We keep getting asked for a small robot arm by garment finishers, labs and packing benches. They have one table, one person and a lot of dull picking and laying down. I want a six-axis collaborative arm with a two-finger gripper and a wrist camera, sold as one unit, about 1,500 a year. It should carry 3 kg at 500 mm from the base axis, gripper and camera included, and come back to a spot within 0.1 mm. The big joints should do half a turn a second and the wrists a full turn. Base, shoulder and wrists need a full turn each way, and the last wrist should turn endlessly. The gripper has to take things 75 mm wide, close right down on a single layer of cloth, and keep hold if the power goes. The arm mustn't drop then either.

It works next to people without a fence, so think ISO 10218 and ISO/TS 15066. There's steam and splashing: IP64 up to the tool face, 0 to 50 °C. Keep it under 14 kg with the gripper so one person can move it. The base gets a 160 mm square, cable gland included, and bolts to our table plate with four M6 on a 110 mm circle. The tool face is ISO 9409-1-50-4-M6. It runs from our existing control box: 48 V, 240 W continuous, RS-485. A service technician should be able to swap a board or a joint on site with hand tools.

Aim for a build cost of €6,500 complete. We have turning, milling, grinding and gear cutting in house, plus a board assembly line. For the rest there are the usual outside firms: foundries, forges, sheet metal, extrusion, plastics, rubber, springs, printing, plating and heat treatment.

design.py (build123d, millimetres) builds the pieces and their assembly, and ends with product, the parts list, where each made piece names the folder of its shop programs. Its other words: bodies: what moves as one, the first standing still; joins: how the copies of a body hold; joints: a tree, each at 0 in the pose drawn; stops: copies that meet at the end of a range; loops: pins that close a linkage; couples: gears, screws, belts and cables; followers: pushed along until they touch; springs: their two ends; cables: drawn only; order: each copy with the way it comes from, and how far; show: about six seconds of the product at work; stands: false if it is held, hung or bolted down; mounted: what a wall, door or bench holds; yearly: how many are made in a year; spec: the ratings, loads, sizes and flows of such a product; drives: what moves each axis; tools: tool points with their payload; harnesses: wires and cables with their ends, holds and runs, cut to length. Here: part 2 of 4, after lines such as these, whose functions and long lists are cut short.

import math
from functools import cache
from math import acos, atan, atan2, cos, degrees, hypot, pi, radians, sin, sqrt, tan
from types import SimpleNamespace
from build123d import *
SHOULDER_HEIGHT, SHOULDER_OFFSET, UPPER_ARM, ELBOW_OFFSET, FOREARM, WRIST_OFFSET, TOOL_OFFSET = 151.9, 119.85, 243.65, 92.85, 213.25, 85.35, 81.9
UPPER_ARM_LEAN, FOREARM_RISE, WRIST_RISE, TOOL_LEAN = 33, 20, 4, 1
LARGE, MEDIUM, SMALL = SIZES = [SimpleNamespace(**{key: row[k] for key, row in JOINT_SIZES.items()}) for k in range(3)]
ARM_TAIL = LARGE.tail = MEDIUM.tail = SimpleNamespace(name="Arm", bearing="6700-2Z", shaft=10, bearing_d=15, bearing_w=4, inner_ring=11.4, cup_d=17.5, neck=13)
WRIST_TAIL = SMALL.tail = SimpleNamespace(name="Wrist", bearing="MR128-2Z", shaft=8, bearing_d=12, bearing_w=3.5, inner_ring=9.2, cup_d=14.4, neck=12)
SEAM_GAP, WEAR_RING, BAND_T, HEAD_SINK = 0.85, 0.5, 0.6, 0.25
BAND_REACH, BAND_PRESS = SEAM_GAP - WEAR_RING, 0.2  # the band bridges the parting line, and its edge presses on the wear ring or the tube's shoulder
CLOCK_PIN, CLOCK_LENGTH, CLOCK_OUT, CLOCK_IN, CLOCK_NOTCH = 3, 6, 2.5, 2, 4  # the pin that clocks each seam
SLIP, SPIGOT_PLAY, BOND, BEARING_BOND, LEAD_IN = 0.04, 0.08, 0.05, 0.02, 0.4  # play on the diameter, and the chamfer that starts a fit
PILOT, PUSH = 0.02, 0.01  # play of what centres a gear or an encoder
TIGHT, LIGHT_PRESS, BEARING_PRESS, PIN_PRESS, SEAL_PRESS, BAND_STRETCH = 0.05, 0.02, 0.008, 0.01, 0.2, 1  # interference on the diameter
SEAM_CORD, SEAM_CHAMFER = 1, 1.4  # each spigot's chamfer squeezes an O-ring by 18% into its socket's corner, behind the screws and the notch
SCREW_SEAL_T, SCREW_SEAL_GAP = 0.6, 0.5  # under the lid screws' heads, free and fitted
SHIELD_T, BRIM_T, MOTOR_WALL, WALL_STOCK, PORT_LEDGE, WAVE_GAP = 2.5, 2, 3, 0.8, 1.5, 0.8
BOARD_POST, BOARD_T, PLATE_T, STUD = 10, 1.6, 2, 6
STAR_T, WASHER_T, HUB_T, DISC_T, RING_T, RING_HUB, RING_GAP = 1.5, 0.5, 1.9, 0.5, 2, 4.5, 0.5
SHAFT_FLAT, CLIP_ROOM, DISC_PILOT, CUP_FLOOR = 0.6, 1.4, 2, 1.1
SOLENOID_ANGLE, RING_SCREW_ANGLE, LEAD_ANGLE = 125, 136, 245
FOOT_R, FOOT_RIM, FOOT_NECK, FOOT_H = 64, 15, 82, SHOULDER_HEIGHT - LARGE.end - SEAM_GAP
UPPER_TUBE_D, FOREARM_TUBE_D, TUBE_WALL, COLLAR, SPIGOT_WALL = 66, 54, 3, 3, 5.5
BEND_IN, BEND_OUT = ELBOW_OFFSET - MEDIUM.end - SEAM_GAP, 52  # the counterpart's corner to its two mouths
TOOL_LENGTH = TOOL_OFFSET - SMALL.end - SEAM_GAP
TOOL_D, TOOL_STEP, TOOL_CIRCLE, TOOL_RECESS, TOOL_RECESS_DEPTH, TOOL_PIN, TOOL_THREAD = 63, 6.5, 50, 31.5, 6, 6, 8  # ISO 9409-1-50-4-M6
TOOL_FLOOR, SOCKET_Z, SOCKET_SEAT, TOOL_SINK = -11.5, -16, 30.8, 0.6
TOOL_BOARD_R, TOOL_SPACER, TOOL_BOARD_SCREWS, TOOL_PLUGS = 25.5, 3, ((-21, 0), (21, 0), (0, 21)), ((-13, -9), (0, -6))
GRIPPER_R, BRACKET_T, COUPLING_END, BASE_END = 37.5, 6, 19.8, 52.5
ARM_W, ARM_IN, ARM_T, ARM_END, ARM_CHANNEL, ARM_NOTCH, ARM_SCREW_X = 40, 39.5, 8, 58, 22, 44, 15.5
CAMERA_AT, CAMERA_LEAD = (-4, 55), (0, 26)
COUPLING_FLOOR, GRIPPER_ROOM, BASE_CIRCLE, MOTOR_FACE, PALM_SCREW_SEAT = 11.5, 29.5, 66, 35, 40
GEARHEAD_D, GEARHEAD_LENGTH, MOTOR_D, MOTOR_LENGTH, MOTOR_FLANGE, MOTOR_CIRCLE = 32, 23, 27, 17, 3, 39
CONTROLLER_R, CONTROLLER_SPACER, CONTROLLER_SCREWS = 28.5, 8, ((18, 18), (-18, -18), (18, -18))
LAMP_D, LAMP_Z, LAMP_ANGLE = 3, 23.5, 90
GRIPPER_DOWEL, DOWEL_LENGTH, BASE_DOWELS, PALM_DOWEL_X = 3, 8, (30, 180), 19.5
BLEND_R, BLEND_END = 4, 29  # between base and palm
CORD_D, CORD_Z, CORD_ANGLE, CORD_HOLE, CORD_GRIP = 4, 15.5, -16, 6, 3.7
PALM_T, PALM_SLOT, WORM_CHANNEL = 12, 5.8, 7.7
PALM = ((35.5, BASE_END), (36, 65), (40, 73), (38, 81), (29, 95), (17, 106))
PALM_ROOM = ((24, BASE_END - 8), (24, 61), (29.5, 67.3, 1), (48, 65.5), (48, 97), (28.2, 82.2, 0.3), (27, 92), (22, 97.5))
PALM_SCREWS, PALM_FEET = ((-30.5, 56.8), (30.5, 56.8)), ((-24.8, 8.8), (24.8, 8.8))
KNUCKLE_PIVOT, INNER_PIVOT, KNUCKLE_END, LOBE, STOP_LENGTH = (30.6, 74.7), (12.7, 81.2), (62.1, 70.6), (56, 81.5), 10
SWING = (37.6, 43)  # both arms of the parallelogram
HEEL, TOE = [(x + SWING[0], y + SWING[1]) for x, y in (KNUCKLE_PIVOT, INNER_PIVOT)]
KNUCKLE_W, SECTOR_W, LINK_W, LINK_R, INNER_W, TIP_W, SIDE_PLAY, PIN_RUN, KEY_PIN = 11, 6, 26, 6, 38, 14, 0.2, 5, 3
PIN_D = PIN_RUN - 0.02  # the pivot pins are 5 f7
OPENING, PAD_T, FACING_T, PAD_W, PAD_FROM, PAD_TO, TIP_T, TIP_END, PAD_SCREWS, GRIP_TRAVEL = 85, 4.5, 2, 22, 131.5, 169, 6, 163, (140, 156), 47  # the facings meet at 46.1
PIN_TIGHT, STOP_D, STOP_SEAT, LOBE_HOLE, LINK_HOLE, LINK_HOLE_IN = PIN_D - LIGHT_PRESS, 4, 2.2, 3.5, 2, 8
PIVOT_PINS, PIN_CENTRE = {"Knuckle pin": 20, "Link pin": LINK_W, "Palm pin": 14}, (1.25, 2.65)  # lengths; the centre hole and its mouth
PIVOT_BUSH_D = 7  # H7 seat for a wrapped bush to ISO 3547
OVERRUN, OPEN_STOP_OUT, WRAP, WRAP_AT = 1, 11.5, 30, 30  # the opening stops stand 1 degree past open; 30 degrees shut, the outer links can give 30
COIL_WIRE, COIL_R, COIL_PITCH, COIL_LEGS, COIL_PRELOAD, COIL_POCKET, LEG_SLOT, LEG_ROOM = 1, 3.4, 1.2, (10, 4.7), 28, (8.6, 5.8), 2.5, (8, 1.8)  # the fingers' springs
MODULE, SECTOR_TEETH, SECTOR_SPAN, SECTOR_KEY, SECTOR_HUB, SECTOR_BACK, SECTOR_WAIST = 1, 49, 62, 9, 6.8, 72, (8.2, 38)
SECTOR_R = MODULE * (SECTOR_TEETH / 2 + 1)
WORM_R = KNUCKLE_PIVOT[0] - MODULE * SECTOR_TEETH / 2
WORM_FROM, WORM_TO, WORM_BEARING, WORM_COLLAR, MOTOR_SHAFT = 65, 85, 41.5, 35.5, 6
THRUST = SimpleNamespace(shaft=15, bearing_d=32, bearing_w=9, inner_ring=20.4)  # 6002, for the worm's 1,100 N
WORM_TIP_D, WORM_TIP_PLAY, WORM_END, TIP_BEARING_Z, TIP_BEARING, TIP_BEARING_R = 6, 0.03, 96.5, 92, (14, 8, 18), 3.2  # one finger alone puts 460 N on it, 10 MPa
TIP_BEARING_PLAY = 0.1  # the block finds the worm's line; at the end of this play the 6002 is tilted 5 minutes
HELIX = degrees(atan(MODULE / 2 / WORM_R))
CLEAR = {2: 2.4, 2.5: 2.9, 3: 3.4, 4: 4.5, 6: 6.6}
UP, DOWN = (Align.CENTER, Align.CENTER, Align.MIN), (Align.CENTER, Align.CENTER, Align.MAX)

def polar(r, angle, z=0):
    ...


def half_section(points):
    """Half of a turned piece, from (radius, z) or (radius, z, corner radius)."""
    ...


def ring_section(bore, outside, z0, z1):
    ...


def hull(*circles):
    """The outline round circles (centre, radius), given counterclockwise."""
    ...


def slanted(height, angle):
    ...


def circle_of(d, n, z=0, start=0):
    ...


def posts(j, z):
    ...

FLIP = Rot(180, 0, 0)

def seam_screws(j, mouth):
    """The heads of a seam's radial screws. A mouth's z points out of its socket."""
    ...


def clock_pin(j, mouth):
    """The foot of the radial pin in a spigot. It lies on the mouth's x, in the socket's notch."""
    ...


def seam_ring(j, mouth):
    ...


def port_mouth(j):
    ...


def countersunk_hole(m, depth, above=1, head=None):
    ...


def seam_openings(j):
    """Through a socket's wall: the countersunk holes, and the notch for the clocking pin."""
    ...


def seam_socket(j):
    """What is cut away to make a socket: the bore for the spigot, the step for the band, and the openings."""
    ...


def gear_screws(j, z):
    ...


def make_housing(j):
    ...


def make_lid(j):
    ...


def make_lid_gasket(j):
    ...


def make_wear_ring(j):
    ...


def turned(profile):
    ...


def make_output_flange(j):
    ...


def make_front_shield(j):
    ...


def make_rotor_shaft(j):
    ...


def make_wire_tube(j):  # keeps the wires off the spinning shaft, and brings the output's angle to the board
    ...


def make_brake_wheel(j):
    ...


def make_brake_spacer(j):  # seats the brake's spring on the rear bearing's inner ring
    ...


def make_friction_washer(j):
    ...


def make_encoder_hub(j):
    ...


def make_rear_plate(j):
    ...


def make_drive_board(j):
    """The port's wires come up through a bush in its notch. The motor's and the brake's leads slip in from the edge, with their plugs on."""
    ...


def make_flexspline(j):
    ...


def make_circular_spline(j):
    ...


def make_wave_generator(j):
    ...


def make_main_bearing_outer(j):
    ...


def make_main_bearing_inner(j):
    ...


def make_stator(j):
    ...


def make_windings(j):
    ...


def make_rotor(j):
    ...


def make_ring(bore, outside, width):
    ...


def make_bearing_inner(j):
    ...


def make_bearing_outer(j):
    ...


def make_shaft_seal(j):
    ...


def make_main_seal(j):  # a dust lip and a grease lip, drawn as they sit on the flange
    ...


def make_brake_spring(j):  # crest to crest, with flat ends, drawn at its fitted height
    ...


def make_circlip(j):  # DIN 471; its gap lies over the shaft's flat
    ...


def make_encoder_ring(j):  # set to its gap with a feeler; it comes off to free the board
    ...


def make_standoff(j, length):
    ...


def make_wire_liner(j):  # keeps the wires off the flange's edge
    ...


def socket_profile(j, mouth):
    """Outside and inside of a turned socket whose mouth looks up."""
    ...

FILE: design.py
FOREARM_TUBE = (FOREARM_TUBE_D, SMALL, SMALL, FOREARM - BEND_OUT - SMALL.port)


def tube_profile(d, first, second, length):
    def end(j):
        r, bore, flare = (j.spigot - SPIGOT_PLAY) / 2, d / 2 - TUBE_WALL, j.r - d / 2
        tip, mouth = 0.3 - j.band, max(j.spigot / 2 - SPIGOT_WALL, bore)
        bevel = SEAM_CHAMFER - j.band - tip
        outside = [(r - bevel, tip), (r, tip + bevel), (r, 0), (j.r - BAND_T, 0), (j.r - BAND_T, BAND_REACH), (j.r, BAND_REACH), (j.r, COLLAR, 2), (d / 2, COLLAR + 1.2 * flare, 8)]
        return outside, [(mouth + 0.5, tip), (mouth, tip + 0.5)] + ([(mouth, COLLAR), (bore, COLLAR + 1.2 * (mouth - bore))] if mouth > bore else [])
    return [near + [(p[0], length - p[1], *p[2:]) for p in far[::-1]] for near, far in zip(end(first), end(second))]


def tube_mouths(d, first, second, length):
    return [(first, Pos()), (second, Pos(0, 0, length) * FLIP)]


def make_tube(sizes):
    with BuildPart() as tube:
        revolve(turned(tube_profile(*sizes)), Axis.Z)
        for j, mouth in tube_mouths(*sizes):
            with Locations(*seam_screws(j, mouth)):
                Cylinder(j.seam_m / 2, j.seam_length + 1, align=DOWN, mode=Mode.SUBTRACT)
            with Locations(clock_pin(j, mouth)):
                Cylinder((CLOCK_PIN - PIN_PRESS) / 2, 2 * CLOCK_LENGTH, mode=Mode.SUBTRACT)
    return tube.part


BEND_MOUTHS = ((MEDIUM, Pos(0, 0, BEND_IN)), (SMALL, Pos(BEND_OUT, 0, 0) * Rot(0, 90, 0)))


def bend_body(r_in, r_out, stock=0, belly=0):
    """A quarter bend that narrows from the elbow's size to the forearm's, with a straight length at each mouth."""
    a, b = BEND_OUT - SMALL.band, BEND_IN - MEDIUM.band
    with BuildPart() as body:
        for k in range(9):
            t = k * pi / 16
            with BuildSketch(Plane((a * (1 - cos(t)), 0, b * (1 - sin(t))), (cos(t), 0, sin(t)), (sin(t), 0, -cos(t)))):
                Circle(r_out + (r_in - r_out) * cos(t) ** 2 + belly * sin(2 * t) ** 2)
        loft()
        for (j, mouth), axis in zip(BEND_MOUTHS, (Axis.Z, Axis.X)):
            extrude(body.faces().filter_by(axis).sort_by(axis)[-1], j.band + stock, dir=axis.direction)
    return body.part


def bend_room(stock=0):
    return bend_body(MEDIUM.spigot / 2 - PORT_LEDGE, SMALL.spigot / 2 - PORT_LEDGE, stock, 1)


def make_elbow_counterpart():
    with BuildPart() as bend:
        add(bend_body(MEDIUM.r, SMALL.r))
        add(bend_room(1), mode=Mode.SUBTRACT)
        for j, mouth in BEND_MOUTHS:
            with Locations(mouth):
                add(seam_socket(j), mode=Mode.SUBTRACT)
    return bend.part


TOOL_MOUTH = Pos(0, 0, -TOOL_LENGTH) * Rot(0, 0, -90) * FLIP
SOCKET = Pos(0, -SOCKET_SEAT, SOCKET_Z) * Rot(90, 0, 0)
DOWEL = (0, -TOOL_CIRCLE / 2)


def tool_profile():
    outside, inside = [[(r, -z) for r, z in side[::-1]] for side in socket_profile(SMALL, TOOL_LENGTH)]
    r, recess = TOOL_D / 2, TOOL_RECESS / 2
    return (outside + [(SMALL.r, -TOOL_STEP - 0.5), (r, -TOOL_STEP), (r, -0.5), (r - 0.5, 0)],
            inside + [(inside[-1][0], TOOL_FLOOR), (0, TOOL_FLOOR), (0, -TOOL_RECESS_DEPTH), (recess, -TOOL_RECESS_DEPTH), (recess, -LEAD_IN), (recess + LEAD_IN, 0)])


def make_tool_flange():
    with BuildPart() as tool:
        revolve(turned(tool_profile()), Axis.Z)
        with Locations(TOOL_MOUTH):
            add(seam_openings(SMALL), mode=Mode.SUBTRACT)
        with Locations(*circle_of(TOOL_CIRCLE, 4, 0, 45)):
            Cylinder(3, TOOL_THREAD, align=DOWN, mode=Mode.SUBTRACT)
        with Locations(DOWEL):
            Cylinder(TOOL_PIN / 2, 6, align=DOWN, mode=Mode.SUBTRACT)
        with Locations(*circle_of(TOOL_CIRCLE, 4, 0, 45), DOWEL):  # countersunk mouths
            Cone(TOOL_PIN / 2 - TOOL_SINK, TOOL_PIN / 2 + TOOL_SINK, 2 * TOOL_SINK, align=DOWN, mode=Mode.SUBTRACT)
        with Locations(*[(x, y, TOOL_FLOOR) for x, y in TOOL_BOARD_SCREWS]):
            Cylinder(1.25, 6.5, align=UP, mode=Mode.SUBTRACT)
        with Locations(SOCKET):  # M8 x 0.5 for the tool socket
            Cylinder(6, 3, align=UP, mode=Mode.SUBTRACT)
            Cylinder(4, 6, align=DOWN, mode=Mode.SUBTRACT)
    return tool.part


def make_tool_board():
    with BuildPart() as board:
        with BuildSketch():
            Circle(TOOL_BOARD_R)
            with Locations((0, -TOOL_BOARD_R)):  # room for the socket's leads
                RectangleRounded(13, 26, 3, mode=Mode.SUBTRACT)
            with Locations(*TOOL_BOARD_SCREWS):
                Circle(1.4, mode=Mode.SUBTRACT)
        extrude(amount=BOARD_T)
    return board.part


def make_tool_socket():
    with BuildPart() as socket:
        revolve(half_section([(0, -5), (4, -5), (4, 0), (5.2, 0), (5.2, 5.5), (4.4, 6.5), (0, 6.5)]), Axis.Z)
    return socket.part


# ---------------------------------------------------------------- camera bracket and gripper
ARM_SCREWS = [(x, ARM_IN + ARM_T / 2) for x in (-ARM_SCREW_X, ARM_SCREW_X)]
CORD = Rot(0, 0, CORD_ANGLE) * Pos(GRIPPER_ROOM - 0.3, 0, CORD_Z) * Rot(0, 90, 0)


def make_bracket_plate():
    with BuildPart() as plate:
        with BuildSketch() as outline:
            Circle(GRIPPER_R)
            Rectangle(ARM_W, ARM_IN + ARM_T + 0.5, align=(Align.CENTER, Align.MIN))
            fillet([v for v in outline.vertices() if abs(abs(v.X) - ARM_W / 2) < 0.01], 3.5)
            Circle(TOOL_RECESS / 2, mode=Mode.SUBTRACT)
        extrude(amount=BRACKET_T)
        with Locations(*circle_of(TOOL_CIRCLE, 4, 0, 45)):
            Hole(CLEAR[6] / 2)
        with Locations(DOWEL):
            Hole(TOOL_PIN / 2 + 0.1)
        with Locations(*[Pos(x, y) * FLIP for x, y in ARM_SCREWS]):
            add(countersunk_hole(3, BRACKET_T), mode=Mode.SUBTRACT)
    return plate.part


def make_camera_arm():
    with BuildPart() as arm:
        with Locations((0, ARM_IN + ARM_T / 2, BRACKET_T)):
            Box(ARM_W, ARM_T, ARM_END - BRACKET_T, align=UP)
        with Locations((0, ARM_IN + ARM_T, BRACKET_T)):  # the channel between the two ribs
            Box(ARM_CHANNEL, ARM_T, ARM_END, align=UP, mode=Mode.SUBTRACT)
        with BuildSketch(Plane.XZ):
            with Locations((0, ARM_END)):
                RectangleRounded(ARM_CHANNEL, 2 * (ARM_END - ARM_NOTCH), 3.5)
        extrude(amount=-2 * ARM_IN, mode=Mode.SUBTRACT)
        with Locations(*[(x, y, BRACKET_T) for x, y in ARM_SCREWS]):
            Cylinder(1.5, 7, align=UP, mode=Mode.SUBTRACT)
        with Locations(*[(x, y, ARM_END) for x, y in ARM_SCREWS]):
            Cylinder(1, 5, align=DOWN, mode=Mode.SUBTRACT)
    return arm.part


CAMERA_SOCKET = Pos(*CAMERA_LEAD, -4.2) * FLIP * Rot(0, 0, 90)


def make_camera():
    with BuildPart() as camera:
        with BuildSketch():
            with Locations((0, 43)):
                RectangleRounded(38, 39, 2)
            with Locations(*ARM_SCREWS):
                Circle(CLEAR[2] / 2, mode=Mode.SUBTRACT)
        extrude(amount=1.2)
        with Locations(CAMERA_SOCKET):
            Box(2.9, 6, 4.2, align=DOWN)
        with Locations((*CAMERA_AT, 1.2)):
            Box(14, 14, 11, align=UP)
            Cylinder(6, 15, align=UP)
        with Locations((*CAMERA_AT, 15)):
            Cylinder(7, 5, align=UP)
        with Locations((*CAMERA_AT, 20)):
            Cone(3, 5.5, 1.5, align=DOWN, mode=Mode.SUBTRACT)
    return camera.part


def coupling_profile():
    pilot, r = (TOOL_RECESS - SLIP) / 2, GRIPPER_R
    return ([(pilot - LEAD_IN, -3), (pilot, LEAD_IN - 3), (pilot, BRACKET_T), (r - 0.5, BRACKET_T), (r, BRACKET_T + 0.5), (r, COUPLING_END - 0.5), (r - 0.5, COUPLING_END)],
            [(MOTOR_D / 2 + 0.5, -3), (MOTOR_D / 2 + 0.5, COUPLING_FLOOR), (GRIPPER_ROOM, COUPLING_FLOOR), (GRIPPER_ROOM, COUPLING_END - LEAD_IN), (GRIPPER_ROOM + LEAD_IN, COUPLING_END)])


def make_gripper_coupling():
    with BuildPart() as coupling:
        revolve(turned(coupling_profile()), Axis.Z)
        with Locations(*circle_of(TOOL_CIRCLE, 4, 0, 45)):
            Cylinder(CLEAR[6] / 2, COUPLING_END, align=UP, mode=Mode.SUBTRACT)
        with Locations(*circle_of(TOOL_CIRCLE, 4, COUPLING_FLOOR, 45)):
            Cylinder(5.5, COUPLING_END, align=UP, mode=Mode.SUBTRACT)
        with Locations(DOWEL):  # blind, so that the dowel is shut in
            Cylinder(TOOL_PIN / 2 + 0.05, COUPLING_FLOOR - 1, align=UP, mode=Mode.SUBTRACT)
        with Locations(*base_screws(COUPLING_END)):
            Cylinder(2, 9, align=DOWN, mode=Mode.SUBTRACT)
        with Locations(*base_dowels(COUPLING_END)):
            Cylinder((GRIPPER_DOWEL - PIN_PRESS) / 2, DOWEL_LENGTH, mode=Mode.SUBTRACT)
        with Locations(CORD):
            Cylinder(CORD_HOLE / 2, 10, align=UP, mode=Mode.SUBTRACT)
    return coupling.part


def base_screws(z):
    return [Pos(polar(BASE_CIRCLE / 2, a, z)) for a in (68, 112, 248, 292)]


def base_dowels(z):  # not opposite each other: the gripper fits one way round
    return [Pos(polar(BASE_CIRCLE / 2, a, z)) for a in BASE_DOWELS]


def palm_dowels(z):
    return [Pos(x, -PALM_FEET[0][1], z) for x in (-PALM_DOWEL_X, PALM_DOWEL_X)]


LAMP = Rot(0, 0, LAMP_ANGLE) * Pos(GRIPPER_R, 0, LAMP_Z) * Rot(0, 90, 0)
BASE_SCREW_SEAT = COUPLING_END + 27.5


def gripper_base_profile():
    r, seat, lip = GRIPPER_R, THRUST.bearing_d / 2, 11.5
    return ([(r - 0.5, COUPLING_END), (r, COUPLING_END + 0.5), (r, BASE_END, 2.5), (BLEND_END, BASE_END), (BLEND_END - 2, BASE_END + BLEND_R)],
            [(GRIPPER_ROOM, COUPLING_END), (GRIPPER_ROOM, MOTOR_FACE), (seat + LEAD_IN, MOTOR_FACE), (seat, MOTOR_FACE + LEAD_IN), (seat, WORM_BEARING + THRUST.bearing_w), (lip, WORM_BEARING + THRUST.bearing_w), (lip, BASE_END + BLEND_R)])


def palm_feet(z):
    return [Pos(x, side * y, z) for side in (1, -1) for x, y in PALM_FEET]


PALM_SEAT, BLEND_FROM = PALM_T + 0.1, PALM_T + 0.9


def make_gripper_base():
    with BuildPart() as base:
        revolve(turned(gripper_base_profile()), Axis.Z)
        with BuildSketch(Plane.YZ):  # two ridges stay, which blend into the palm's faces
            with Locations((0, BASE_END + 10)):
                Rectangle(2 * PALM_SEAT, 20)
            with Locations(*[(side * (BLEND_FROM + 20), BASE_END + 10) for side in (-1, 1)]):
                RectangleRounded(40, 20, BLEND_R)
        extrude(amount=GRIPPER_R, both=True, mode=Mode.SUBTRACT)
        with Locations(*base_dowels(COUPLING_END), *palm_dowels(BASE_END)):
            Cylinder((GRIPPER_DOWEL + PILOT) / 2, DOWEL_LENGTH + 1, mode=Mode.SUBTRACT)
        with Locations(*[(x, y, MOTOR_FACE) for x, y in CONTROLLER_SCREWS]):
            Cylinder(1.25, 7.5, align=UP, mode=Mode.SUBTRACT)
        with Locations(LAMP):
            Cylinder(LAMP_D / 2, 20, mode=Mode.SUBTRACT)
        with Locations(*base_screws(BASE_END)):
            CounterBoreHole(CLEAR[4] / 2, 3.7, BASE_END - BASE_SCREW_SEAT)
        with Locations(*palm_feet(MOTOR_FACE)):
            Cylinder(CLEAR[3] / 2, BASE_END, align=UP, mode=Mode.SUBTRACT)
            Cylinder(3, PALM_SCREW_SEAT - MOTOR_FACE, align=UP, mode=Mode.SUBTRACT)
        with Locations(*circle_of(MOTOR_CIRCLE, 4, MOTOR_FACE, 45)):
            Cylinder(1.5, 7, align=UP, mode=Mode.SUBTRACT)
        with Locations((*CAMERA_LEAD, MOTOR_FACE)):
            Cylinder(3.4, BASE_END, align=UP, mode=Mode.SUBTRACT)
    return base.part


def make_light_pipe():  # the blue status light
    r = (LAMP_D + TIGHT) / 2
    with BuildPart() as pipe:
        revolve(half_section([(0, GRIPPER_ROOM - GRIPPER_R - 0.5), (r - 0.3, GRIPPER_ROOM - GRIPPER_R - 0.5), (r, GRIPPER_ROOM - GRIPPER_R), (r, 1, 1), (0, 1)]), Axis.Z)
    return pipe.part


def make_gripper_board():  # a ring round the gearhead
    with BuildPart() as board:
        with BuildSketch():
            Circle(CONTROLLER_R)
            Circle(GEARHEAD_D / 2 + 0.5, mode=Mode.SUBTRACT)
            with Locations(*CONTROLLER_SCREWS):
                Circle(1.4, mode=Mode.SUBTRACT)
        extrude(amount=BOARD_T)
    return board.part


def mirrored(points, radius, keep_below):
    """A sketch that is the same left and right, with its corners above keep_below rounded. A corner may bring its own radius."""
    corners = [*points, *[(-x, *rest) for x, *rest in points[::-1]]]
    with BuildSketch() as shape:
        Polygon(*[p[:2] for p in corners], align=None)
        for x, y, *own in (p for p in corners if p[1] > keep_below):
            fillet(shape.vertices().sort_by_distance((x, y, 0))[0], own[0] if own else radius)
    return shape.sketch


def worm_channel():
    return mirrored(((5, BASE_END - 8), (5, WORM_TO + 1.5)), 3.5, 0)


def tip_bearing_outline(play=0):
    with BuildSketch() as outline:
        RectangleRounded(TIP_BEARING[0] - play, TIP_BEARING[1] - 2 * play, TIP_BEARING_R)
    return outline.sketch


def tip_bearing_pocket():
    return Pos(0, TIP_BEARING_Z) * tip_bearing_outline()


TIP_BEARING_MOUTHS = [Rot(side * 90, 0, 0) * Pos(0, 0, TIP_BEARING[1] / 2 - TIP_BEARING_PLAY) for side in (1, -1)]


def make_worm_tip_bearing():  # shut in between the palm's halves; it fits either way round
    with BuildPart() as block:
        extrude(tip_bearing_outline(TIP_BEARING_PLAY), (TIP_BEARING[2] - TIP_BEARING_PLAY) / 2, both=True)
        with Locations(*TIP_BEARING_MOUTHS):
            CounterSinkHole(WORM_TIP_D / 2, WORM_TIP_D / 2 + LEAD_IN, TIP_BEARING[1], 90)
    return block.part


def make_palm(front):
    """One half of the palm, lying on its parting face. The front half has the screws' heads, the rear half their threads."""
    both = lambda p: [(-p[0], p[1]), p]
    with BuildPart() as palm:
        extrude(mirrored(PALM, 6, BASE_END), PALM_T)
        chamfer(palm.faces().sort_by(Axis.Z)[-1].edges(), 1)
        extrude(mirrored(PALM_ROOM, 3.5, 0), PALM_SLOT, mode=Mode.SUBTRACT)
        extrude(worm_channel(), WORM_CHANNEL, mode=Mode.SUBTRACT)
        extrude(tip_bearing_pocket(), TIP_BEARING[2] / 2, mode=Mode.SUBTRACT)
        with Locations(*[Pos(x, BASE_END, z) * Rot(-90, 0, 0) for x, z in PALM_FEET]):
            Cylinder(1.5, 8.5, align=UP, mode=Mode.SUBTRACT)
        with Locations(*both(KNUCKLE_PIVOT)):
            Cylinder((PIN_RUN if front else PIN_TIGHT) / 2, PALM_T - 1.5, align=UP, mode=Mode.SUBTRACT)
        with Locations(*both(OPEN_STOP)):
            Cylinder((STOP_D + PILOT if front else STOP_D - PIN_PRESS) / 2, PALM_T - 1.5, align=UP, mode=Mode.SUBTRACT)
        with Locations(*both(INNER_PIVOT)):
            Hole(PIN_TIGHT / 2)
        if not front:
            with Locations(*[Rot(-90, 0, 0) * spot for spot in palm_dowels(BASE_END)]):
                Cylinder((GRIPPER_DOWEL - PIN_PRESS) / 2, DOWEL_LENGTH, mode=Mode.SUBTRACT)
        with Locations(*[(x, y, PALM_T) for x, y in PALM_SCREWS]):
            if front:
                CounterBoreHole(CLEAR[3] / 2, 3, 1.5)
            else:
                Hole(1.5)
    return palm.part


def make_palm_pad():
    with BuildPart() as pad:
        with BuildSketch():
            RectangleRounded(29, 2 * PALM_T - 3, 2)
        extrude(amount=2)
    return pad.part


def make_gripper_motor():
    with BuildPart() as motor:
        Cylinder(MOTOR_CIRCLE / 2 + 3, MOTOR_FLANGE, align=DOWN)
        Cylinder(GEARHEAD_D / 2, GEARHEAD_LENGTH, align=DOWN)
        Cylinder(MOTOR_D / 2, GEARHEAD_LENGTH + MOTOR_LENGTH, align=DOWN)
        with Locations(*circle_of(MOTOR_CIRCLE, 4, 0, 45)):
            Hole(CLEAR[3] / 2)
        Cylinder(MOTOR_SHAFT / 2 + 0.05, 8, align=DOWN, mode=Mode.SUBTRACT)
    return motor.part


def make_gripper_motor_shaft():
    with BuildPart() as shaft:
        with Locations((0, 0, -7.5)):
            Cylinder(MOTOR_SHAFT / 2 - 0.01, 17.5, align=UP)
        with Locations((MOTOR_SHAFT / 2, 0, 0.5)):
            Box(1, MOTOR_SHAFT, 10, align=UP, mode=Mode.SUBTRACT)
    return shaft.part


WORM_SET_SCREW = Pos(MOTOR_SHAFT / 2 - 0.5 + 6, 0, WORM_COLLAR + 3) * Rot(0, 90, 0)
WORM_ROOT, WORM_GAP = WORM_R - 1.25 * MODULE, 0.8  # root radius, and the groove's width there
THRUST_SLEEVE = (27, THRUST.bearing_d - 0.1, MOTOR_FACE, WORM_BEARING - 0.1)


def make_thrust_sleeve():  # shuts the bearing in against the motor's flange
    with BuildPart() as sleeve:
        revolve(ring_section(*THRUST_SLEEVE), Axis.Z)
        with Locations(WORM_SET_SCREW):
            Cylinder(CLEAR[3] / 2, 10, align=UP, mode=Mode.SUBTRACT)
    return sleeve.part


def worm_profile():
    journal, collar, tip, pivot = (THRUST.shaft - BEARING_BOND) / 2, 9.5, WORM_R + MODULE, (WORM_TIP_D - WORM_TIP_PLAY) / 2
    return ([(collar, WORM_COLLAR), (collar, WORM_BEARING), (journal, WORM_BEARING), (journal, BASE_END - 1.4), (journal - 0.3, BASE_END - 1), (WORM_ROOT - 0.1, BASE_END + 3),
             (WORM_ROOT - 0.1, WORM_FROM - 3), (tip, WORM_FROM), (tip, WORM_TO - 1), (tip - 1, WORM_TO), (pivot + 1, WORM_TO), (pivot, WORM_TO + 1.5), (pivot, WORM_END - 0.6), (pivot - 0.6, WORM_END)],
            [(MOTOR_SHAFT / 2, WORM_COLLAR), (MOTOR_SHAFT / 2, WORM_COLLAR + 10), (0, WORM_COLLAR + 10), (0, WORM_END)])


def make_worm():  # one start, right-handed, self-locking; case-hardened, polished and packed with EP grease
    lead, depth = pi * MODULE, 2.25 * MODULE + 0.2
    top = WORM_GAP / 2 + depth * tan(radians(20))
    with BuildPart() as turn:
        with BuildLine():
            Helix(lead, lead, WORM_R)
        sweep(half_section([(WORM_ROOT, -WORM_GAP / 2), (WORM_ROOT + depth, -top), (WORM_ROOT + depth, top), (WORM_ROOT, WORM_GAP / 2)]), is_frenet=True)
    with BuildPart() as worm:
        revolve(turned(worm_profile()), Axis.Z)
        for k in range(-5, 4):
            with Locations(Pos(0, 0, KNUCKLE_PIVOT[1] + k * lead) * Rot(0, 0, WORM_PHASE)):
                add(turn.part, mode=Mode.SUBTRACT)
        with Locations(WORM_SET_SCREW * Pos(0, 0, 1)):
            Cylinder(1.5, 8, align=DOWN, mode=Mode.SUBTRACT)
    return worm.part


# The sector's middle lies a quarter of a tooth off a gap: turned over, the same piece meshes on the worm's other side.
SECTOR_MIDDLE = 90 / SECTOR_TEETH
WORM_PHASE = (180 - (GRIP_TRAVEL / 2 + SECTOR_MIDDLE) * SECTOR_TEETH) % 360
SECTOR_AIM = 180 - GRIP_TRAVEL / 2
KEY_AT = tuple(a + b for a, b in zip(KNUCKLE_PIVOT, polar(SECTOR_KEY, SECTOR_AIM)))


def sector_blank():
    with BuildSketch() as blank:
        with BuildLine():
            rim = CenterArc((0, 0), SECTOR_R, SECTOR_MIDDLE - SECTOR_SPAN / 2, SECTOR_SPAN)
            hub = CenterArc((0, 0), SECTOR_HUB, SECTOR_MIDDLE + SECTOR_BACK, 360 - 2 * SECTOR_BACK)
            waists = [polar(SECTOR_WAIST[0], SECTOR_MIDDLE + side * SECTOR_WAIST[1]) for side in (1, -1)]  # they clear the palm's lips
            Polyline(rim @ 1, waists[0], hub @ 0), Polyline(hub @ 1, waists[1], rim @ 0)
        make_face()
        fillet([blank.vertices().sort_by_distance(waist)[0] for waist in waists], 3.2)
    return blank.sketch


def open_stop():
    """The pin that a sector's straight flank meets when the fingers open too far."""
    waist, rim = [Vector(polar(r, SECTOR_AIM - OVERRUN - a)) for r, a in (SECTOR_WAIST, (SECTOR_R, SECTOR_SPAN / 2))]
    flank = (rim - waist).normalized()
    return tuple(Vector(KNUCKLE_PIVOT) + waist + flank * OPEN_STOP_OUT + Vector(flank.Y, -flank.X) * STOP_D / 2)[:2]


OPEN_STOP = open_stop()


def tooth_gap(plane):
    pitch_r, pressure = MODULE * SECTOR_TEETH / 2, radians(20)
    involute = lambda a: tan(a) - a
    half = lambda r: degrees((pi * MODULE / 2 + 0.1) / 2 / pitch_r + involute(acos(pitch_r * cos(pressure) / r)) - involute(pressure))
    radii = (pitch_r - 1.25 * MODULE, pitch_r, pitch_r + 1.15 * MODULE)
    with BuildSketch(plane) as gap:
        with BuildLine():
            a, b = ThreePointArc(*[polar(r, half(r)) for r in radii]), ThreePointArc(*[polar(r, -half(r)) for r in radii])
            Line(a @ 0, b @ 0), Line(a @ 1, b @ 1)
        make_face()
    return gap.sketch


# The sectors are bronze on a hardened and polished worm, and the palm's room is packed with lithium EP grease
# They are hobbed straight and run in with their worm until the flanks are hollowed 0.08, for a line of contact 3.4 long and 400 MPa at the rated grip;
# the hobber cuts no throat
def make_worm_sector():
    reach = SECTOR_W / 2 + 0.5
    twist = degrees(reach * tan(radians(HELIX)) / (MODULE * SECTOR_TEETH / 2))
    with BuildPart() as gap:
        loft([tooth_gap(Plane.XY.offset(side * reach).rotated((0, 0, side * twist))) for side in (-1, 1)])
    with BuildPart() as sector:
        extrude(sector_blank(), SECTOR_W / 2, both=True)
        with Locations(*[Rot(0, 0, k * 360 / SECTOR_TEETH) for k in range(-4, 6)]):
            add(gap.part, mode=Mode.SUBTRACT)
        Hole(PIVOT_BUSH_D / 2)
        with Locations(polar(SECTOR_KEY, SECTOR_MIDDLE)):
            Hole((KEY_PIN - LIGHT_PRESS) / 2)
    return sector.part


def along(start, end):
    return Pos(start) * Rot(0, 0, degrees(atan2(end[1] - start[1], end[0] - start[0])))


# The outer link turns on the knuckle. A spring holds its stop pin against the knuckle's lobe, and the pads close in parallel;
# where the work stops an inner link first, the pin lifts off and the fingertip wraps round the work.
OUTER_LINK = along(KNUCKLE_END, HEEL)
STOP_PIN = tuple((OUTER_LINK * Pos(STOP_LENGTH, 0)).position)[:2]


def knuckle_outline():
    flank = STOP_PIN[0] - 1.2
    with BuildSketch() as outline:
        with Locations(KNUCKLE_END):
            Circle(5.5)
        add(hull(((flank - 2.5, KNUCKLE_END[1]), 2.5), ((flank - 2.5, LOBE[1] + 1.5), 2.5), (LOBE, 4.5), ((LOBE[0], KNUCKLE_END[1] + 2), 4.5)))
        fillet(outline.vertices().sort_by_distance((flank, 76))[0], 2.2)
        add(hull((KNUCKLE_PIVOT, 7), (KNUCKLE_END, 5.5)))
        add(hull((KNUCKLE_PIVOT, 6.9), (KEY_AT, 4)))
        fillet(outline.vertices().sort_by_distance((LOBE[0] - 4.5, 78))[0], 2.2)
        with Locations(OUTER_LINK * Pos(STOP_LENGTH, STOP_D / 2 - STOP_SEAT)):
            Circle(STOP_SEAT, mode=Mode.SUBTRACT)
    return outline.sketch


KNUCKLE_FORK = KNUCKLE_PIVOT[0] + 7
KNUCKLE_HOLES = ((KNUCKLE_PIVOT, PIVOT_BUSH_D), (KNUCKLE_END, PIVOT_BUSH_D), (KEY_AT, KEY_PIN - LIGHT_PRESS))
SHORT_LEG_ROOM = [OUTER_LINK * Pos(COIL_R + (COIL_WIRE - LEG_SLOT) / 2, y) for y in (0, COIL_LEGS[1] + 0.8)]
LONG_LEG_ROOM = OUTER_LINK * Pos(LEG_ROOM[0] / 2, 0)


def make_knuckle():
    side = Pos(0, 0, -KNUCKLE_W / 2)
    with BuildPart() as knuckle:
        extrude(knuckle_outline(), KNUCKLE_W / 2, both=True)
        with Locations((KNUCKLE_FORK, KNUCKLE_PIVOT[1])):  # the fork for the sector
            Box(30, 30, SECTOR_W + 0.1, align=(Align.MAX, Align.CENTER, Align.CENTER), mode=Mode.SUBTRACT)
        for at, d in (*KNUCKLE_HOLES, (LOBE, LOBE_HOLE)):
            with Locations(at):
                Hole(d / 2)
        for place, (d, depth) in ((OUTER_LINK, COIL_POCKET), (LONG_LEG_ROOM, LEG_ROOM)):  # room for the spring
            with Locations(side * place):
                Cylinder(d / 2, depth, align=UP, mode=Mode.SUBTRACT)
        extrude(side * hull(*[(tuple(end.position)[:2], LEG_SLOT / 2) for end in SHORT_LEG_ROOM]), COIL_POCKET[1], dir=(0, 0, 1), mode=Mode.SUBTRACT)
    return knuckle.part


COIL_START = degrees(acos((COIL_R + (COIL_WIRE + STOP_D) / 2) / STOP_LENGTH))  # the long leg lies on the far side of the stop pin
COIL_TURNS = 4 - COIL_START / 360
COIL_TIPS = [Vector(polar(COIL_R, COIL_START)) + polar(COIL_LEGS[0], COIL_START - 90), Vector(COIL_R, COIL_LEGS[1], COIL_TURNS * COIL_PITCH)]
COIL = OUTER_LINK * Pos(0, 0, (COIL_WIRE - KNUCKLE_W) / 2 + 0.1)


def make_finger_spring():  # 60 N mm on the stop, 125 N mm wrapped
    with BuildPart() as spring:
        with BuildLine() as path:
            coil = Helix(COIL_PITCH, COIL_TURNS * COIL_PITCH, COIL_R, mode=Mode.PRIVATE).rotate(Axis.Z, COIL_START)
            TangentArc(coil @ 0, COIL_TIPS[0], tangent=-(coil % 0))
            add(coil)
            TangentArc(coil @ 1, COIL_TIPS[1], tangent=coil % 1)
        with BuildSketch(path.wire() ^ 0):
            Circle(COIL_WIRE / 2)
        sweep(path=path.wire())
    return spring.part


OUTER_LENGTH, INNER_LENGTH = hypot(HEEL[0] - KNUCKLE_END[0], HEEL[1] - KNUCKLE_END[1]), hypot(*SWING)
OUTER_HOLES = ((0, PIN_TIGHT), (STOP_LENGTH, STOP_D - PIN_PRESS), (OUTER_LENGTH, PIN_TIGHT))
INNER_HOLES = ((0, PIVOT_BUSH_D), (INNER_LENGTH - LINK_HOLE_IN, LINK_HOLE), (INNER_LENGTH, PIN_TIGHT))

def link_plan(length, near_w, near_gap, near_depth, far_depth):
    """A link seen across its pins: a fork at each end."""
    with BuildSketch(Plane.XZ) as plan:
        side = [(-LINK_R - 0.5, near_w / 2), (near_depth + 2, near_w / 2), (near_depth + 10, LINK_W / 2), (length + LINK_R + 0.5, LINK_W / 2)]
        Polygon(*[(x, -y) for x, y in side], *side[::-1], align=None)
        if near_w > LINK_W:
            fillet([v for v in plan.vertices() if 0 < v.X < length], 6)
        with Locations((near_depth - 25, 0)):
            RectangleRounded(50, near_gap, 3.2, mode=Mode.SUBTRACT)
        with Locations((length - far_depth + 25, 0)):
            RectangleRounded(50, TIP_W + 2 * SIDE_PLAY, 3.2, mode=Mode.SUBTRACT)
    return plan.sketch


OUTER_PLAN, INNER_PLAN = (OUTER_LENGTH, LINK_W, KNUCKLE_W + SIDE_PLAY, 18, 14), (INNER_LENGTH, INNER_W, 2 * PALM_T + 4 * SIDE_PLAY, 30, 14)


def make_link(plan, holes):
    with BuildPart() as link:
        extrude(hull(((0, 0), LINK_R), ((plan[0], 0), LINK_R)), INNER_W, both=True)
        extrude(link_plan(*plan), 2 * LINK_R, both=True, mode=Mode.INTERSECT)
        for x, d in holes:
            with Locations((x, 0)):
                Hole(d / 2)
    return link.part


def make_outer_link():
    return make_link(OUTER_PLAN, OUTER_HOLES)


def make_inner_link():
    return make_link(INNER_PLAN, INNER_HOLES)


PAD_BACK = OPENING / 2 + FACING_T + PAD_T


def fingertip_outline():
    with BuildSketch() as outline:
        add(hull((TOE, LINK_R - 0.5), (HEEL, LINK_R - 0.5)))
        Polygon((PAD_BACK, TOE[1]), (PAD_BACK + TIP_T, TOE[1]), (PAD_BACK + TIP_T, TIP_END - 2), (PAD_BACK + TIP_T - 2, TIP_END), (PAD_BACK, TIP_END), align=None)
        fillet(outline.vertices().sort_by_distance((PAD_BACK + TIP_T, TOE[1] + 4))[0], 6)
        fillet(outline.vertices().sort_by_distance((PAD_BACK, TOE[1] + 5))[0], 2.2)
    return outline.sketch


def pad_screws():
    return [Pos(PAD_BACK + TIP_T, y) * Rot(0, 90, 0) for y in PAD_SCREWS]


def make_fingertip():
    with BuildPart() as tip:
        extrude(fingertip_outline(), TIP_W / 2, both=True)
        with Locations(TOE, HEEL):
            Hole(PIVOT_BUSH_D / 2)
        with Locations(*pad_screws()):
            add(countersunk_hole(3, TIP_T), mode=Mode.SUBTRACT)
    return tip.part


def pad_outline():
    with BuildSketch() as outline:
        RectangleRounded(PAD_W, PAD_TO - PAD_FROM, 3)
    return outline.sketch


PAD_MIDDLE = (PAD_FROM + PAD_TO) / 2


def make_finger_pad():
    with BuildPart() as pad:
        extrude(pad_outline(), PAD_T)
        with Locations(*[(0, y - PAD_MIDDLE) for y in PAD_SCREWS]):
            Hole(1.5)
    return pad.part


def make_finger_facing():
    with BuildPart() as facing:
        extrude(pad_outline(), FACING_T)
    return facing.part


# Each bush is pressed in flush with a face of the piece named. Those at the knuckle's pivot reach on into the sector.
PIVOT_BUSHES = [(piece, Pos(pivot) * side * Pos(0, 0, width / 2)) for piece, pivot, width, sides in (
    ("Knuckle", KNUCKLE_PIVOT, KNUCKLE_W, 2), ("Knuckle", KNUCKLE_END, KNUCKLE_W, 1), ("Inner link", INNER_PIVOT, INNER_W, 2), ("Fingertip", HEEL, TIP_W, 2), ("Fingertip", TOE, TIP_W, 2))
    for side in (Pos(), FLIP)[:sides]]


WRAPPED_BUSH_BORE = 5  # shaft diameter
WRAPPED_BUSH_OD = 7  # housing bore
WRAPPED_BUSH_L = 5  # length
WRAPPED_BUSH_WALL = 1.0  # wall thickness
WRAPPED_BUSH_CH = 0.6  # length of the 20 degree lead-in outside


def make_wrapped_bush_bush():
    lead = WRAPPED_BUSH_CH * math.tan(math.radians(20))
    with BuildPart() as bush:
        Cylinder(WRAPPED_BUSH_OD / 2, WRAPPED_BUSH_L, align=(Align.CENTER, Align.CENTER, Align.MIN))
        chamfer(bush.edges().filter_by(GeomType.CIRCLE), WRAPPED_BUSH_CH, lead, reference=bush.faces().filter_by(GeomType.CYLINDER)[0])
        Cylinder(WRAPPED_BUSH_BORE / 2, 3 * WRAPPED_BUSH_L, mode=Mode.SUBTRACT)
        chamfer(bush.edges().filter_by(GeomType.CIRCLE).filter_by(lambda e: abs(e.radius - WRAPPED_BUSH_BORE / 2) < 0.01), 0.2 * WRAPPED_BUSH_WALL)
        with Locations((0, -WRAPPED_BUSH_OD / 2, 0)):
            Box(0.1 + 0.008 * WRAPPED_BUSH_OD, WRAPPED_BUSH_OD, 3 * WRAPPED_BUSH_L, mode=Mode.SUBTRACT)  # the joint
    return bush.part


def make_strap(r, ties):
    """One cable tie, or two joined end to end, round a limb of radius r and the cord that lies on it."""
    cord = (r + CORD_D / 2, 0)
    with BuildPart() as strap:
        extrude(hull(((0, 0), r + 1.2), (cord, CORD_D / 2 + 1.2)), 2.4, both=True)
        with Locations(*[(-r - 2.5, 0), (r + CORD_D + 3, 0)][:ties]):
            Box(5, 6, 7)
        extrude(hull(((0, 0), r), (cord, CORD_D / 2)), 4, both=True, mode=Mode.SUBTRACT)
    return strap.part


# ---------------------------------------------------------------- standard parts
@cache
def make_screw(standard, m, length, head_d=0):  # Torx sockets are drawn as hexagons
    r, tip = m / 2, [(0, -length), (0.38 * m, -length), (m / 2, 0.12 * m - length)]
    cap = {2: 1.9, 2.5: 2.25, 3: 2.75, 4: 3.5, 6: 5}[m]
    head = {"ISO4762": [(r, 0), (cap, 0), (cap, 0.9 * m), (cap - 0.1 * m, m), (0, m)],
            "ISO7380": [(r, 0), (0.95 * m, 0), (0.95 * m, 0.1 * m), (0.72 * m, 0.42 * m, 0.6 * m), (0.38 * m, 0.55 * m), (0, 0.55 * m)],
            "ISO10642": [(r, -0.62 * m), (1.12 * m, 0), (0, 0)], "DIN965": [(r, (m - head_d) / 2), (head_d / 2, 0), (0, 0)], "ISO4026": [(r, 0), (0, 0)]}[standard]
    with BuildPart() as screw:
        revolve(half_section(tip + head), Axis.Z)
        with BuildSketch(Plane.XY.offset(head[-1][1])):
            RegularPolygon({"ISO4762": 0.4, "ISO4026": 0.25}.get(standard, 0.32) * m, 6, major_radius=False)
        extrude(amount=-0.42 * m, mode=Mode.SUBTRACT)
    return screw.part


def make_o_ring(bore, cord):
    with BuildPart() as ring:
        Torus((bore + cord) / 2, cord / 2)
    return ring.part


@cache
def make_pin(d, length):
    with BuildPart() as pin:
        Cylinder(d / 2, length, align=UP)
        chamfer(pin.edges().filter_by(GeomType.CIRCLE), d / 10)
    return pin.part


def make_pivot_pin(name):  # hardened, and ground between centres whose holes show at the fingers' pivots
    with BuildPart() as pin:
        add(make_pin(PIN_D, PIVOT_PINS[name]))
        with Locations(FLIP, Pos(0, 0, PIVOT_PINS[name])):
            CounterSinkHole(PIN_CENTRE[0] / 2, PIN_CENTRE[1] / 2, PIN_CENTRE[0] + 0.25, 90)
    return pin.part


# ---------------------------------------------------------------- where the joints stand
TO_PORT = Rot(0, -90, 0) * FLIP  # the next wrist's port looks back at the output that carries it
BASE = Pos(0, 0, SHOULDER_HEIGHT)
SHOULDER = BASE * Pos(SHOULDER_OFFSET, 0, 0) * Rot(0, 90, 0) * Rot(0, 0, 180 - UPPER_ARM_LEAN)
ELBOW = SHOULDER * Pos(UPPER_ARM, 0, 0) * Rot(0, 0, 180)
ELBOW_TURN, WRIST_1_TURN, WRIST_2_TURN = UPPER_ARM_LEAN - 90 - FOREARM_RISE, WRIST_RISE - FOREARM_RISE, 90 - TOOL_LEAN
BEND = ELBOW * Pos(0, 0, -ELBOW_OFFSET) * Rot(0, 0, ELBOW_TURN)
WRIST_1 = BEND * Pos(FOREARM, 0, 0) * Rot(0, 180, 0)
WRIST_2 = WRIST_1 * Pos(0, 0, -WRIST_OFFSET) * Rot(0, 0, WRIST_1_TURN) * TO_PORT
WRIST_3 = WRIST_2 * Pos(0, 0, -WRIST_OFFSET) * Rot(0, 0, WRIST_2_TURN) * TO_PORT
TOOL = WRIST_3 * Pos(0, 0, -TOOL_OFFSET) * FLIP * Rot(0, 0, 90)
FINGERS = [TOOL * Rot(0, 0, a) * Rot(90, 0, 0) for a in (0, 180)]
TOOL_BOARD = TOOL * Pos(0, 0, TOOL_FLOOR - TOOL_SPACER) * Rot(0, 180, 0)

# name, size, which copy of that size, place, turn of the output, body of the housing, body of the output
AXES = [SimpleNamespace(name=name, size=size, copy=copy, place=place, output=place * Rot(0, 0, turn), case=case, driven=driven) for name, size, copy, place, turn, case, driven in (
    ("base", LARGE, 1, BASE, 0, "shoulder link", "foot"),
    ("shoulder", LARGE, 2, SHOULDER, UPPER_ARM_LEAN, "upper arm", "shoulder link"),
    ("elbow", MEDIUM, 1, ELBOW, ELBOW_TURN, "upper arm", "forearm"),
    ("wrist 1", SMALL, 1, WRIST_1, WRIST_1_TURN, "forearm", "wrist 1 link"),
    ("wrist 2", SMALL, 2, WRIST_2, WRIST_2_TURN, "wrist 1 link", "wrist 2 link"),
    ("wrist 3", SMALL, 3, WRIST_3, 0, "wrist 2 link", "tool end"))]

# size, which seam of that size, the socket's mouth, the copy that has the socket, its body
SEAMS = [SimpleNamespace(size=size, copy=copy, mouth=mouth, socket=socket, body=body) for size, copy, mouth, socket, body in (
    (LARGE, 1, Pos(0, 0, FOOT_H), "Foot-1", "foot"),
    (LARGE, 2, BASE * port_mouth(LARGE), "Large housing-1", "shoulder link"),
    (LARGE, 3, SHOULDER * port_mouth(LARGE), "Large housing-2", "upper arm"),
    (MEDIUM, 1, ELBOW * port_mouth(MEDIUM), "Medium housing-1", "upper arm"),
    (MEDIUM, 2, BEND * BEND_MOUTHS[0][1], "Elbow counterpart-1", "forearm"),
    (SMALL, 1, BEND * BEND_MOUTHS[1][1], "Elbow counterpart-1", "forearm"),
    (SMALL, 2, WRIST_1 * port_mouth(SMALL), "Small housing-1", "forearm"),
    (SMALL, 3, WRIST_2 * port_mouth(SMALL), "Small housing-2", "wrist 1 link"),
    (SMALL, 4, WRIST_3 * port_mouth(SMALL), "Small housing-3", "wrist 2 link"),
    (SMALL, 5, TOOL * TOOL_MOUTH, "Tool flange-1", "tool end"))]

# body, radius and place of each strap; its x points at the cord
STRAPS = [("tool end", SMALL.r + 0.2, TOOL * Pos(0, 0, 3.5 - TOOL_LENGTH) * Rot(0, 0, -8)),
          ("forearm", FOREARM_TUBE_D / 2, SEAMS[5].mouth * Pos(0, 0, 50) * Rot(0, 0, 165)),
          ("upper arm", UPPER_TUBE_D / 2, SEAMS[2].mouth * Pos(0, 0, 108) * Rot(0, 0, 222))]


def fixed(j, piece, spots=(Pos(),)):
    """Copies of a piece in every joint of size j (None: in all six), placed with the housing."""
    return [a.place * spot * piece for a in AXES if j in (a.size, None) for spot in (spots(a.size) if callable(spots) else spots)]


def turning(j, piece, spots=(Pos(),)):
    """The same, placed with the output."""
    return [a.output * spot * piece for a in AXES if a.size is j for spot in spots]


def at_tails(t, piece, z=0):
    """Copies of a piece at the rear plate of every joint that has the tube bearing t."""
    return [a.place * Pos(0, 0, a.size.plate + z) * piece for a in AXES if a.size.tail is t]


def lifted(*heights):
    return [Pos(0, 0, z) for z in heights]


def flipped(spots):
    return [spot * FLIP for spot in spots]


def bearings(j):
    return lifted(j.seat + SHIELD_T - j.bearing_w, j.wall)


def on_fingers(piece, spots=(Pos(),)):
    return [side * spot * piece for side in FINGERS for spot in spots]


def finger_pins(pin, *places):
    return on_fingers(pin, [Pos(*at, -pin.bounding_box().size.Z / 2) for at in places])


if __name__ == "__main__":
    assembly = Compound(children=[
        *fixed(LARGE, make_housing(LARGE)),  # Large housing
        *fixed(LARGE, make_lid(LARGE)),  # Large lid
        *fixed(LARGE, make_lid_gasket(LARGE), [slanted(LARGE.rim, LARGE.slant).location]),  # Large lid gasket
        *fixed(LARGE, make_screw("ISO7380", LARGE.post_m, LARGE.lid_screw), posts(LARGE, LARGE.boss + LARGE.lid_wall + SCREW_SEAL_GAP)),  # Large lid screw
        *fixed(LARGE, make_ring(LARGE.post_m, 2 * LARGE.post_m, SCREW_SEAL_T), posts(LARGE, LARGE.boss + LARGE.lid_wall)),  # Large lid sealing washer
        *[head * make_screw("DIN965", LARGE.seam_m, LARGE.seam_length, LARGE.seam_head) for s in SEAMS if s.size is LARGE for head in seam_screws(LARGE, s.mouth)],  # Large seam screw
        *[seam_ring(LARGE, s.mouth) * make_o_ring(LARGE.spigot - 2 * SEAM_CORD, SEAM_CORD) for s in SEAMS if s.size is LARGE],  # Large seam O-ring
        *turning(LARGE, make_wear_ring(LARGE), lifted(-LARGE.end - WEAR_RING)),  # Large wear ring
        *turning(LARGE, make_output_flange(LARGE)),  # Large output flange
        *fixed(LARGE, make_main_seal(LARGE), lifted(LARGE.main_seal)),  # Large main seal
        *turning(LARGE, make_wire_tube(LARGE)),  # Large wire tube
        *turning(LARGE, make_wire_liner(LARGE)),  # Large wire liner
        *turning(LARGE, make_shaft_seal(LARGE), lifted(LARGE.gear_front - LARGE.seal_w)),  # Large output seal
        *turning(LARGE, make_screw("ISO4762", LARGE.gear_m, LARGE.output_screw), flipped(circle_of(LARGE.output_circle, LARGE.gear_n, LARGE.gear_front - LARGE.web))),  # Large output screw
        *turning(LARGE, make_circular_spline(LARGE)),  # Large circular spline
        *turning(LARGE, make_main_bearing_inner(LARGE)),  # Large crossed roller inner ring
        *fixed(LARGE, make_main_bearing_outer(LARGE)),  # Large crossed roller outer ring
        *fixed(LARGE, make_flexspline(LARGE)),  # Large flexspline
        *fixed(LARGE, make_wave_generator(LARGE)),  # Large wave generator
        *fixed(LARGE, make_screw("ISO4762", LARGE.gear_m, LARGE.gear_screw), flipped(gear_screws(LARGE, LARGE.ring_front))),  # Large gear screw
        *fixed(LARGE, make_front_shield(LARGE)),  # Large front shield
        *fixed(LARGE, make_shaft_seal(LARGE), [bearings(LARGE)[0] * Pos(0, 0, -0.5) * FLIP]),  # Large motor seal
        *fixed(LARGE, make_stator(LARGE)),  # Large stator
        *fixed(LARGE, make_windings(LARGE)),  # Large windings
        *fixed(LARGE, make_rotor(LARGE)),  # Large rotor
        *fixed(LARGE, make_rotor_shaft(LARGE)),  # Large rotor shaft
        *fixed(LARGE, make_bearing_inner(LARGE), bearings),  # Large rotor bearing inner ring
        *fixed(LARGE, make_bearing_outer(LARGE), bearings),  # Large rotor bearing outer ring
        *fixed(LARGE, make_ring(LARGE.bearing_d - 4, LARGE.bearing_d - 0.3, WAVE_GAP), lifted(LARGE.wall + LARGE.bearing_w)),  # Large bearing wave washer
        *fixed(LARGE, make_brake_spacer(LARGE), lifted(LARGE.wall + LARGE.bearing_w)),  # Large brake spacer
        *fixed(LARGE, make_brake_spring(LARGE), lifted(LARGE.spring)),  # Large brake wave spring
        *fixed(LARGE, make_brake_wheel(LARGE), [Pos(0, 0, LARGE.star) * Rot(0, 0, SOLENOID_ANGLE)]),  # Large brake wheel
        *fixed(LARGE, make_friction_washer(LARGE), lifted(LARGE.star - WASHER_T, LARGE.star + STAR_T)),  # Large friction washer
        *fixed(LARGE, make_circlip(LARGE), lifted(LARGE.clip)),  # Large brake circlip
        *fixed(LARGE, make_encoder_hub(LARGE), lifted(LARGE.hub)),  # Large encoder hub
        *fixed(LARGE, make_ring(LARGE.shaft + DISC_PILOT, 2 * LARGE.star_r, DISC_T), lifted(LARGE.hub + HUB_T)),  # Large motor encoder disc
        *fixed(LARGE, make_standoff(LARGE, BOARD_POST), posts(LARGE, LARGE.deck)),  # Large board standoff
        *fixed(LARGE, make_drive_board(LARGE), lifted(LARGE.board)),  # Large drive board
        *fixed(LARGE, make_encoder_ring(LARGE)),  # Large output encoder ring
        *fixed(LARGE, make_standoff(LARGE, LARGE.middle_post), posts(LARGE, LARGE.board + BOARD_T)),  # Large plate standoff
        *fixed(LARGE, make_rear_plate(LARGE), lifted(LARGE.plate)),  # Large rear plate
        *fixed(LARGE, make_standoff(LARGE, LARGE.top_post), posts(LARGE, LARGE.plate + PLATE_T)),  # Large lid standoff
        *fixed(MEDIUM, make_housing(MEDIUM)),  # Medium housing
        *fixed(MEDIUM, make_lid(MEDIUM)),  # Medium lid
        *fixed(MEDIUM, make_lid_gasket(MEDIUM), [slanted(MEDIUM.rim, MEDIUM.slant).location]),  # Medium lid gasket
        *fixed(MEDIUM, make_screw("ISO7380", MEDIUM.post_m, MEDIUM.lid_screw), posts(MEDIUM, MEDIUM.boss + MEDIUM.lid_wall + SCREW_SEAL_GAP)),  # Medium lid screw
        *fixed(MEDIUM, make_ring(MEDIUM.post_m, 2 * MEDIUM.post_m, SCREW_SEAL_T), posts(MEDIUM, MEDIUM.boss + MEDIUM.lid_wall)),  # Medium lid sealing washer
        *[head * make_screw("DIN965", MEDIUM.seam_m, MEDIUM.seam_length, MEDIUM.seam_head) for s in SEAMS if s.size is MEDIUM for head in seam_screws(MEDIUM, s.mouth)],  # Medium seam screw
        *[seam_ring(MEDIUM, s.mouth) * make_o_ring(MEDIUM.spigot - 2 * SEAM_CORD, SEAM_CORD) for s in SEAMS if s.size is MEDIUM],  # Medium seam O-ring
        *turning(MEDIUM, make_wear_ring(MEDIUM), lifted(-MEDIUM.end - WEAR_RING)),  # Medium wear ring
        *turning(MEDIUM, make_output_flange(MEDIUM)),  # Medium output flange
        *fixed(MEDIUM, make_main_seal(MEDIUM), lifted(MEDIUM.main_seal)),  # Medium main seal
        *turning(MEDIUM, make_wire_tube(MEDIUM)),  # Medium wire tube
        *turning(MEDIUM, make_wire_liner(MEDIUM)),  # Medium wire liner
        *turning(MEDIUM, make_shaft_seal(MEDIUM), lifted(MEDIUM.gear_front - MEDIUM.seal_w)),  # Medium output seal
        *turning(MEDIUM, make_screw("ISO4762", MEDIUM.gear_m, MEDIUM.output_screw), flipped(circle_of(MEDIUM.output_circle, MEDIUM.gear_n, MEDIUM.gear_front - MEDIUM.web))),  # Medium output screw
        *turning(MEDIUM, make_circular_spline(MEDIUM)),  # Medium circular spline
        *turning(MEDIUM, make_main_bearing_inner(MEDIUM)),  # Medium crossed roller inner ring
        *fixed(MEDIUM, make_main_bearing_outer(MEDIUM)),  # Medium crossed roller outer ring
        *fixed(MEDIUM, make_flexspline(MEDIUM)),  # Medium flexspline
        *fixed(MEDIUM, make_wave_generator(MEDIUM)),  # Medium wave generator
        *fixed(MEDIUM, make_screw("ISO4762", MEDIUM.gear_m, MEDIUM.gear_screw), flipped(gear_screws(MEDIUM, MEDIUM.ring_front))),  # Medium gear screw
        *fixed(MEDIUM, make_front_shield(MEDIUM)),  # Medium front shield
        *fixed(MEDIUM, make_shaft_seal(MEDIUM), [bearings(MEDIUM)[0] * Pos(0, 0, -0.5) * FLIP]),  # Medium motor seal
        *fixed(MEDIUM, make_stator(MEDIUM)),  # Medium stator
        *fixed(MEDIUM, make_windings(MEDIUM)),  # Medium windings
        *fixed(MEDIUM, make_rotor(MEDIUM)),  # Medium rotor
        *fixed(MEDIUM, make_rotor_shaft(MEDIUM)),  # Medium rotor shaft
        *fixed(MEDIUM, make_bearing_inner(MEDIUM), bearings),  # Medium rotor bearing inner ring
        *fixed(MEDIUM, make_bearing_outer(MEDIUM), bearings),  # Medium rotor bearing outer ring
        *fixed(MEDIUM, make_ring(MEDIUM.bearing_d - 4, MEDIUM.bearing_d - 0.3, WAVE_GAP), lifted(MEDIUM.wall + MEDIUM.bearing_w)),  # Medium bearing wave washer
        *fixed(MEDIUM, make_brake_spacer(MEDIUM), lifted(MEDIUM.wall + MEDIUM.bearing_w)),  # Medium brake spacer
        *fixed(MEDIUM, make_brake_spring(MEDIUM), lifted(MEDIUM.spring)),  # Medium brake wave spring
        *fixed(MEDIUM, make_brake_wheel(MEDIUM), [Pos(0, 0, MEDIUM.star) * Rot(0, 0, SOLENOID_ANGLE)]),  # Medium brake wheel
        *fixed(MEDIUM, make_friction_washer(MEDIUM), lifted(MEDIUM.star - WASHER_T, MEDIUM.star + STAR_T)),  # Medium friction washer
        *fixed(MEDIUM, make_circlip(MEDIUM), lifted(MEDIUM.clip)),  # Medium brake circlip
        *fixed(MEDIUM, make_encoder_hub(MEDIUM), lifted(MEDIUM.hub)),  # Medium encoder hub
        *fixed(MEDIUM, make_ring(MEDIUM.shaft + DISC_PILOT, 2 * MEDIUM.star_r, DISC_T), lifted(MEDIUM.hub + HUB_T)),  # Medium motor encoder disc
        *fixed(MEDIUM, make_standoff(MEDIUM, BOARD_POST), posts(MEDIUM, MEDIUM.deck)),  # Medium board standoff
        *fixed(MEDIUM, make_drive_board(MEDIUM), lifted(MEDIUM.board)),  # Medium drive board
        *fixed(MEDIUM, make_encoder_ring(MEDIUM)),  # Medium output encoder ring
        *fixed(MEDIUM, make_standoff(MEDIUM, MEDIUM.middle_post), posts(MEDIUM, MEDIUM.board + BOARD_T)),  # Medium plate standoff
        *fixed(MEDIUM, make_rear_plate(MEDIUM), lifted(MEDIUM.plate)),  # Medium rear plate
        *fixed(MEDIUM, make_standoff(MEDIUM, MEDIUM.top_post), posts(MEDIUM, MEDIUM.plate + PLATE_T)),  # Medium lid standoff
        *fixed(SMALL, make_housing(SMALL)),  # Small housing
        *fixed(SMALL, make_lid(SMALL)),  # Small lid
        *fixed(SMALL, make_lid_gasket(SMALL), [slanted(SMALL.rim, SMALL.slant).location]),  # Small lid gasket
        *fixed(SMALL, make_screw("ISO7380", SMALL.post_m, SMALL.lid_screw), posts(SMALL, SMALL.boss + SMALL.lid_wall + SCREW_SEAL_GAP)),  # Small lid screw
        *fixed(SMALL, make_ring(SMALL.post_m, 2 * SMALL.post_m, SCREW_SEAL_T), posts(SMALL, SMALL.boss + SMALL.lid_wall)),  # Small lid sealing washer
        *[head * make_screw("DIN965", SMALL.seam_m, SMALL.seam_length, SMALL.seam_head) for s in SEAMS if s.size is SMALL for head in seam_screws(SMALL, s.mouth)],  # Small seam screw
        *[seam_ring(SMALL, s.mouth) * make_o_ring(SMALL.spigot - 2 * SEAM_CORD, SEAM_CORD) for s in SEAMS if s.size is SMALL],  # Small seam O-ring
        *turning(SMALL, make_wear_ring(SMALL), lifted(-SMALL.end - WEAR_RING)),  # Small wear ring
        *turning(SMALL, make_output_flange(SMALL)),  # Small output flange
        *fixed(SMALL, make_main_seal(SMALL), lifted(SMALL.main_seal)),  # Small main seal
        *turning(SMALL, make_wire_tube(SMALL)),  # Small wire tube
        *turning(SMALL, make_wire_liner(SMALL)),  # Small wire liner
        *turning(SMALL, make_shaft_seal(SMALL), lifted(SMALL.gear_front - SMALL.seal_w)),  # Small output seal
        *turning(SMALL, make_screw("ISO4762", SMALL.gear_m, SMALL.output_screw), flipped(circle_of(SMALL.output_circle, SMALL.gear_n, SMALL.gear_front - SMALL.web))),  # Small output screw
        *turning(SMALL, make_circular_spline(SMALL)),  # Small circular spline
        *turning(SMALL, make_main_bearing_inner(SMALL)),  # Small crossed roller inner ring
        *fixed(SMALL, make_main_bearing_outer(SMALL)),  # Small crossed roller outer ring
        *fixed(SMALL, make_flexspline(SMALL)),  # Small flexspline
        *fixed(SMALL, make_wave_generator(SMALL)),  # Small wave generator
        *fixed(SMALL, make_screw("ISO4762", SMALL.gear_m, SMALL.gear_screw), flipped(gear_screws(SMALL, SMALL.ring_front))),  # Small gear screw
        *fixed(SMALL, make_front_shield(SMALL)),  # Small front shield
        *fixed(SMALL, make_shaft_seal(SMALL), [bearings(SMALL)[0] * Pos(0, 0, -0.5) * FLIP]),  # Small motor seal
        *fixed(SMALL, make_stator(SMALL)),  # Small stator
        *fixed(SMALL, make_windings(SMALL)),  # Small windings
        *fixed(SMALL, make_rotor(SMALL)),  # Small rotor
        *fixed(SMALL, make_rotor_shaft(SMALL)),  # Small rotor shaft
        *fixed(SMALL, make_bearing_inner(SMALL), bearings),  # Small rotor bearing inner ring
        *fixed(SMALL, make_bearing_outer(SMALL), bearings),  # Small rotor bearing outer ring
        *fixed(SMALL, make_ring(SMALL.bearing_d - 4, SMALL.bearing_d - 0.3, WAVE_GAP), lifted(SMALL.wall + SMALL.bearing_w)),  # Small bearing wave washer
        *fixed(SMALL, make_brake_spacer(SMALL), lifted(SMALL.wall + SMALL.bearing_w)),  # Small brake spacer
        *fixed(SMALL, make_brake_spring(SMALL), lifted(SMALL.spring)),  # Small brake wave spring
        *fixed(SMALL, make_brake_wheel(SMALL), [Pos(0, 0, SMALL.star) * Rot(0, 0, SOLENOID_ANGLE)]),  # Small brake wheel
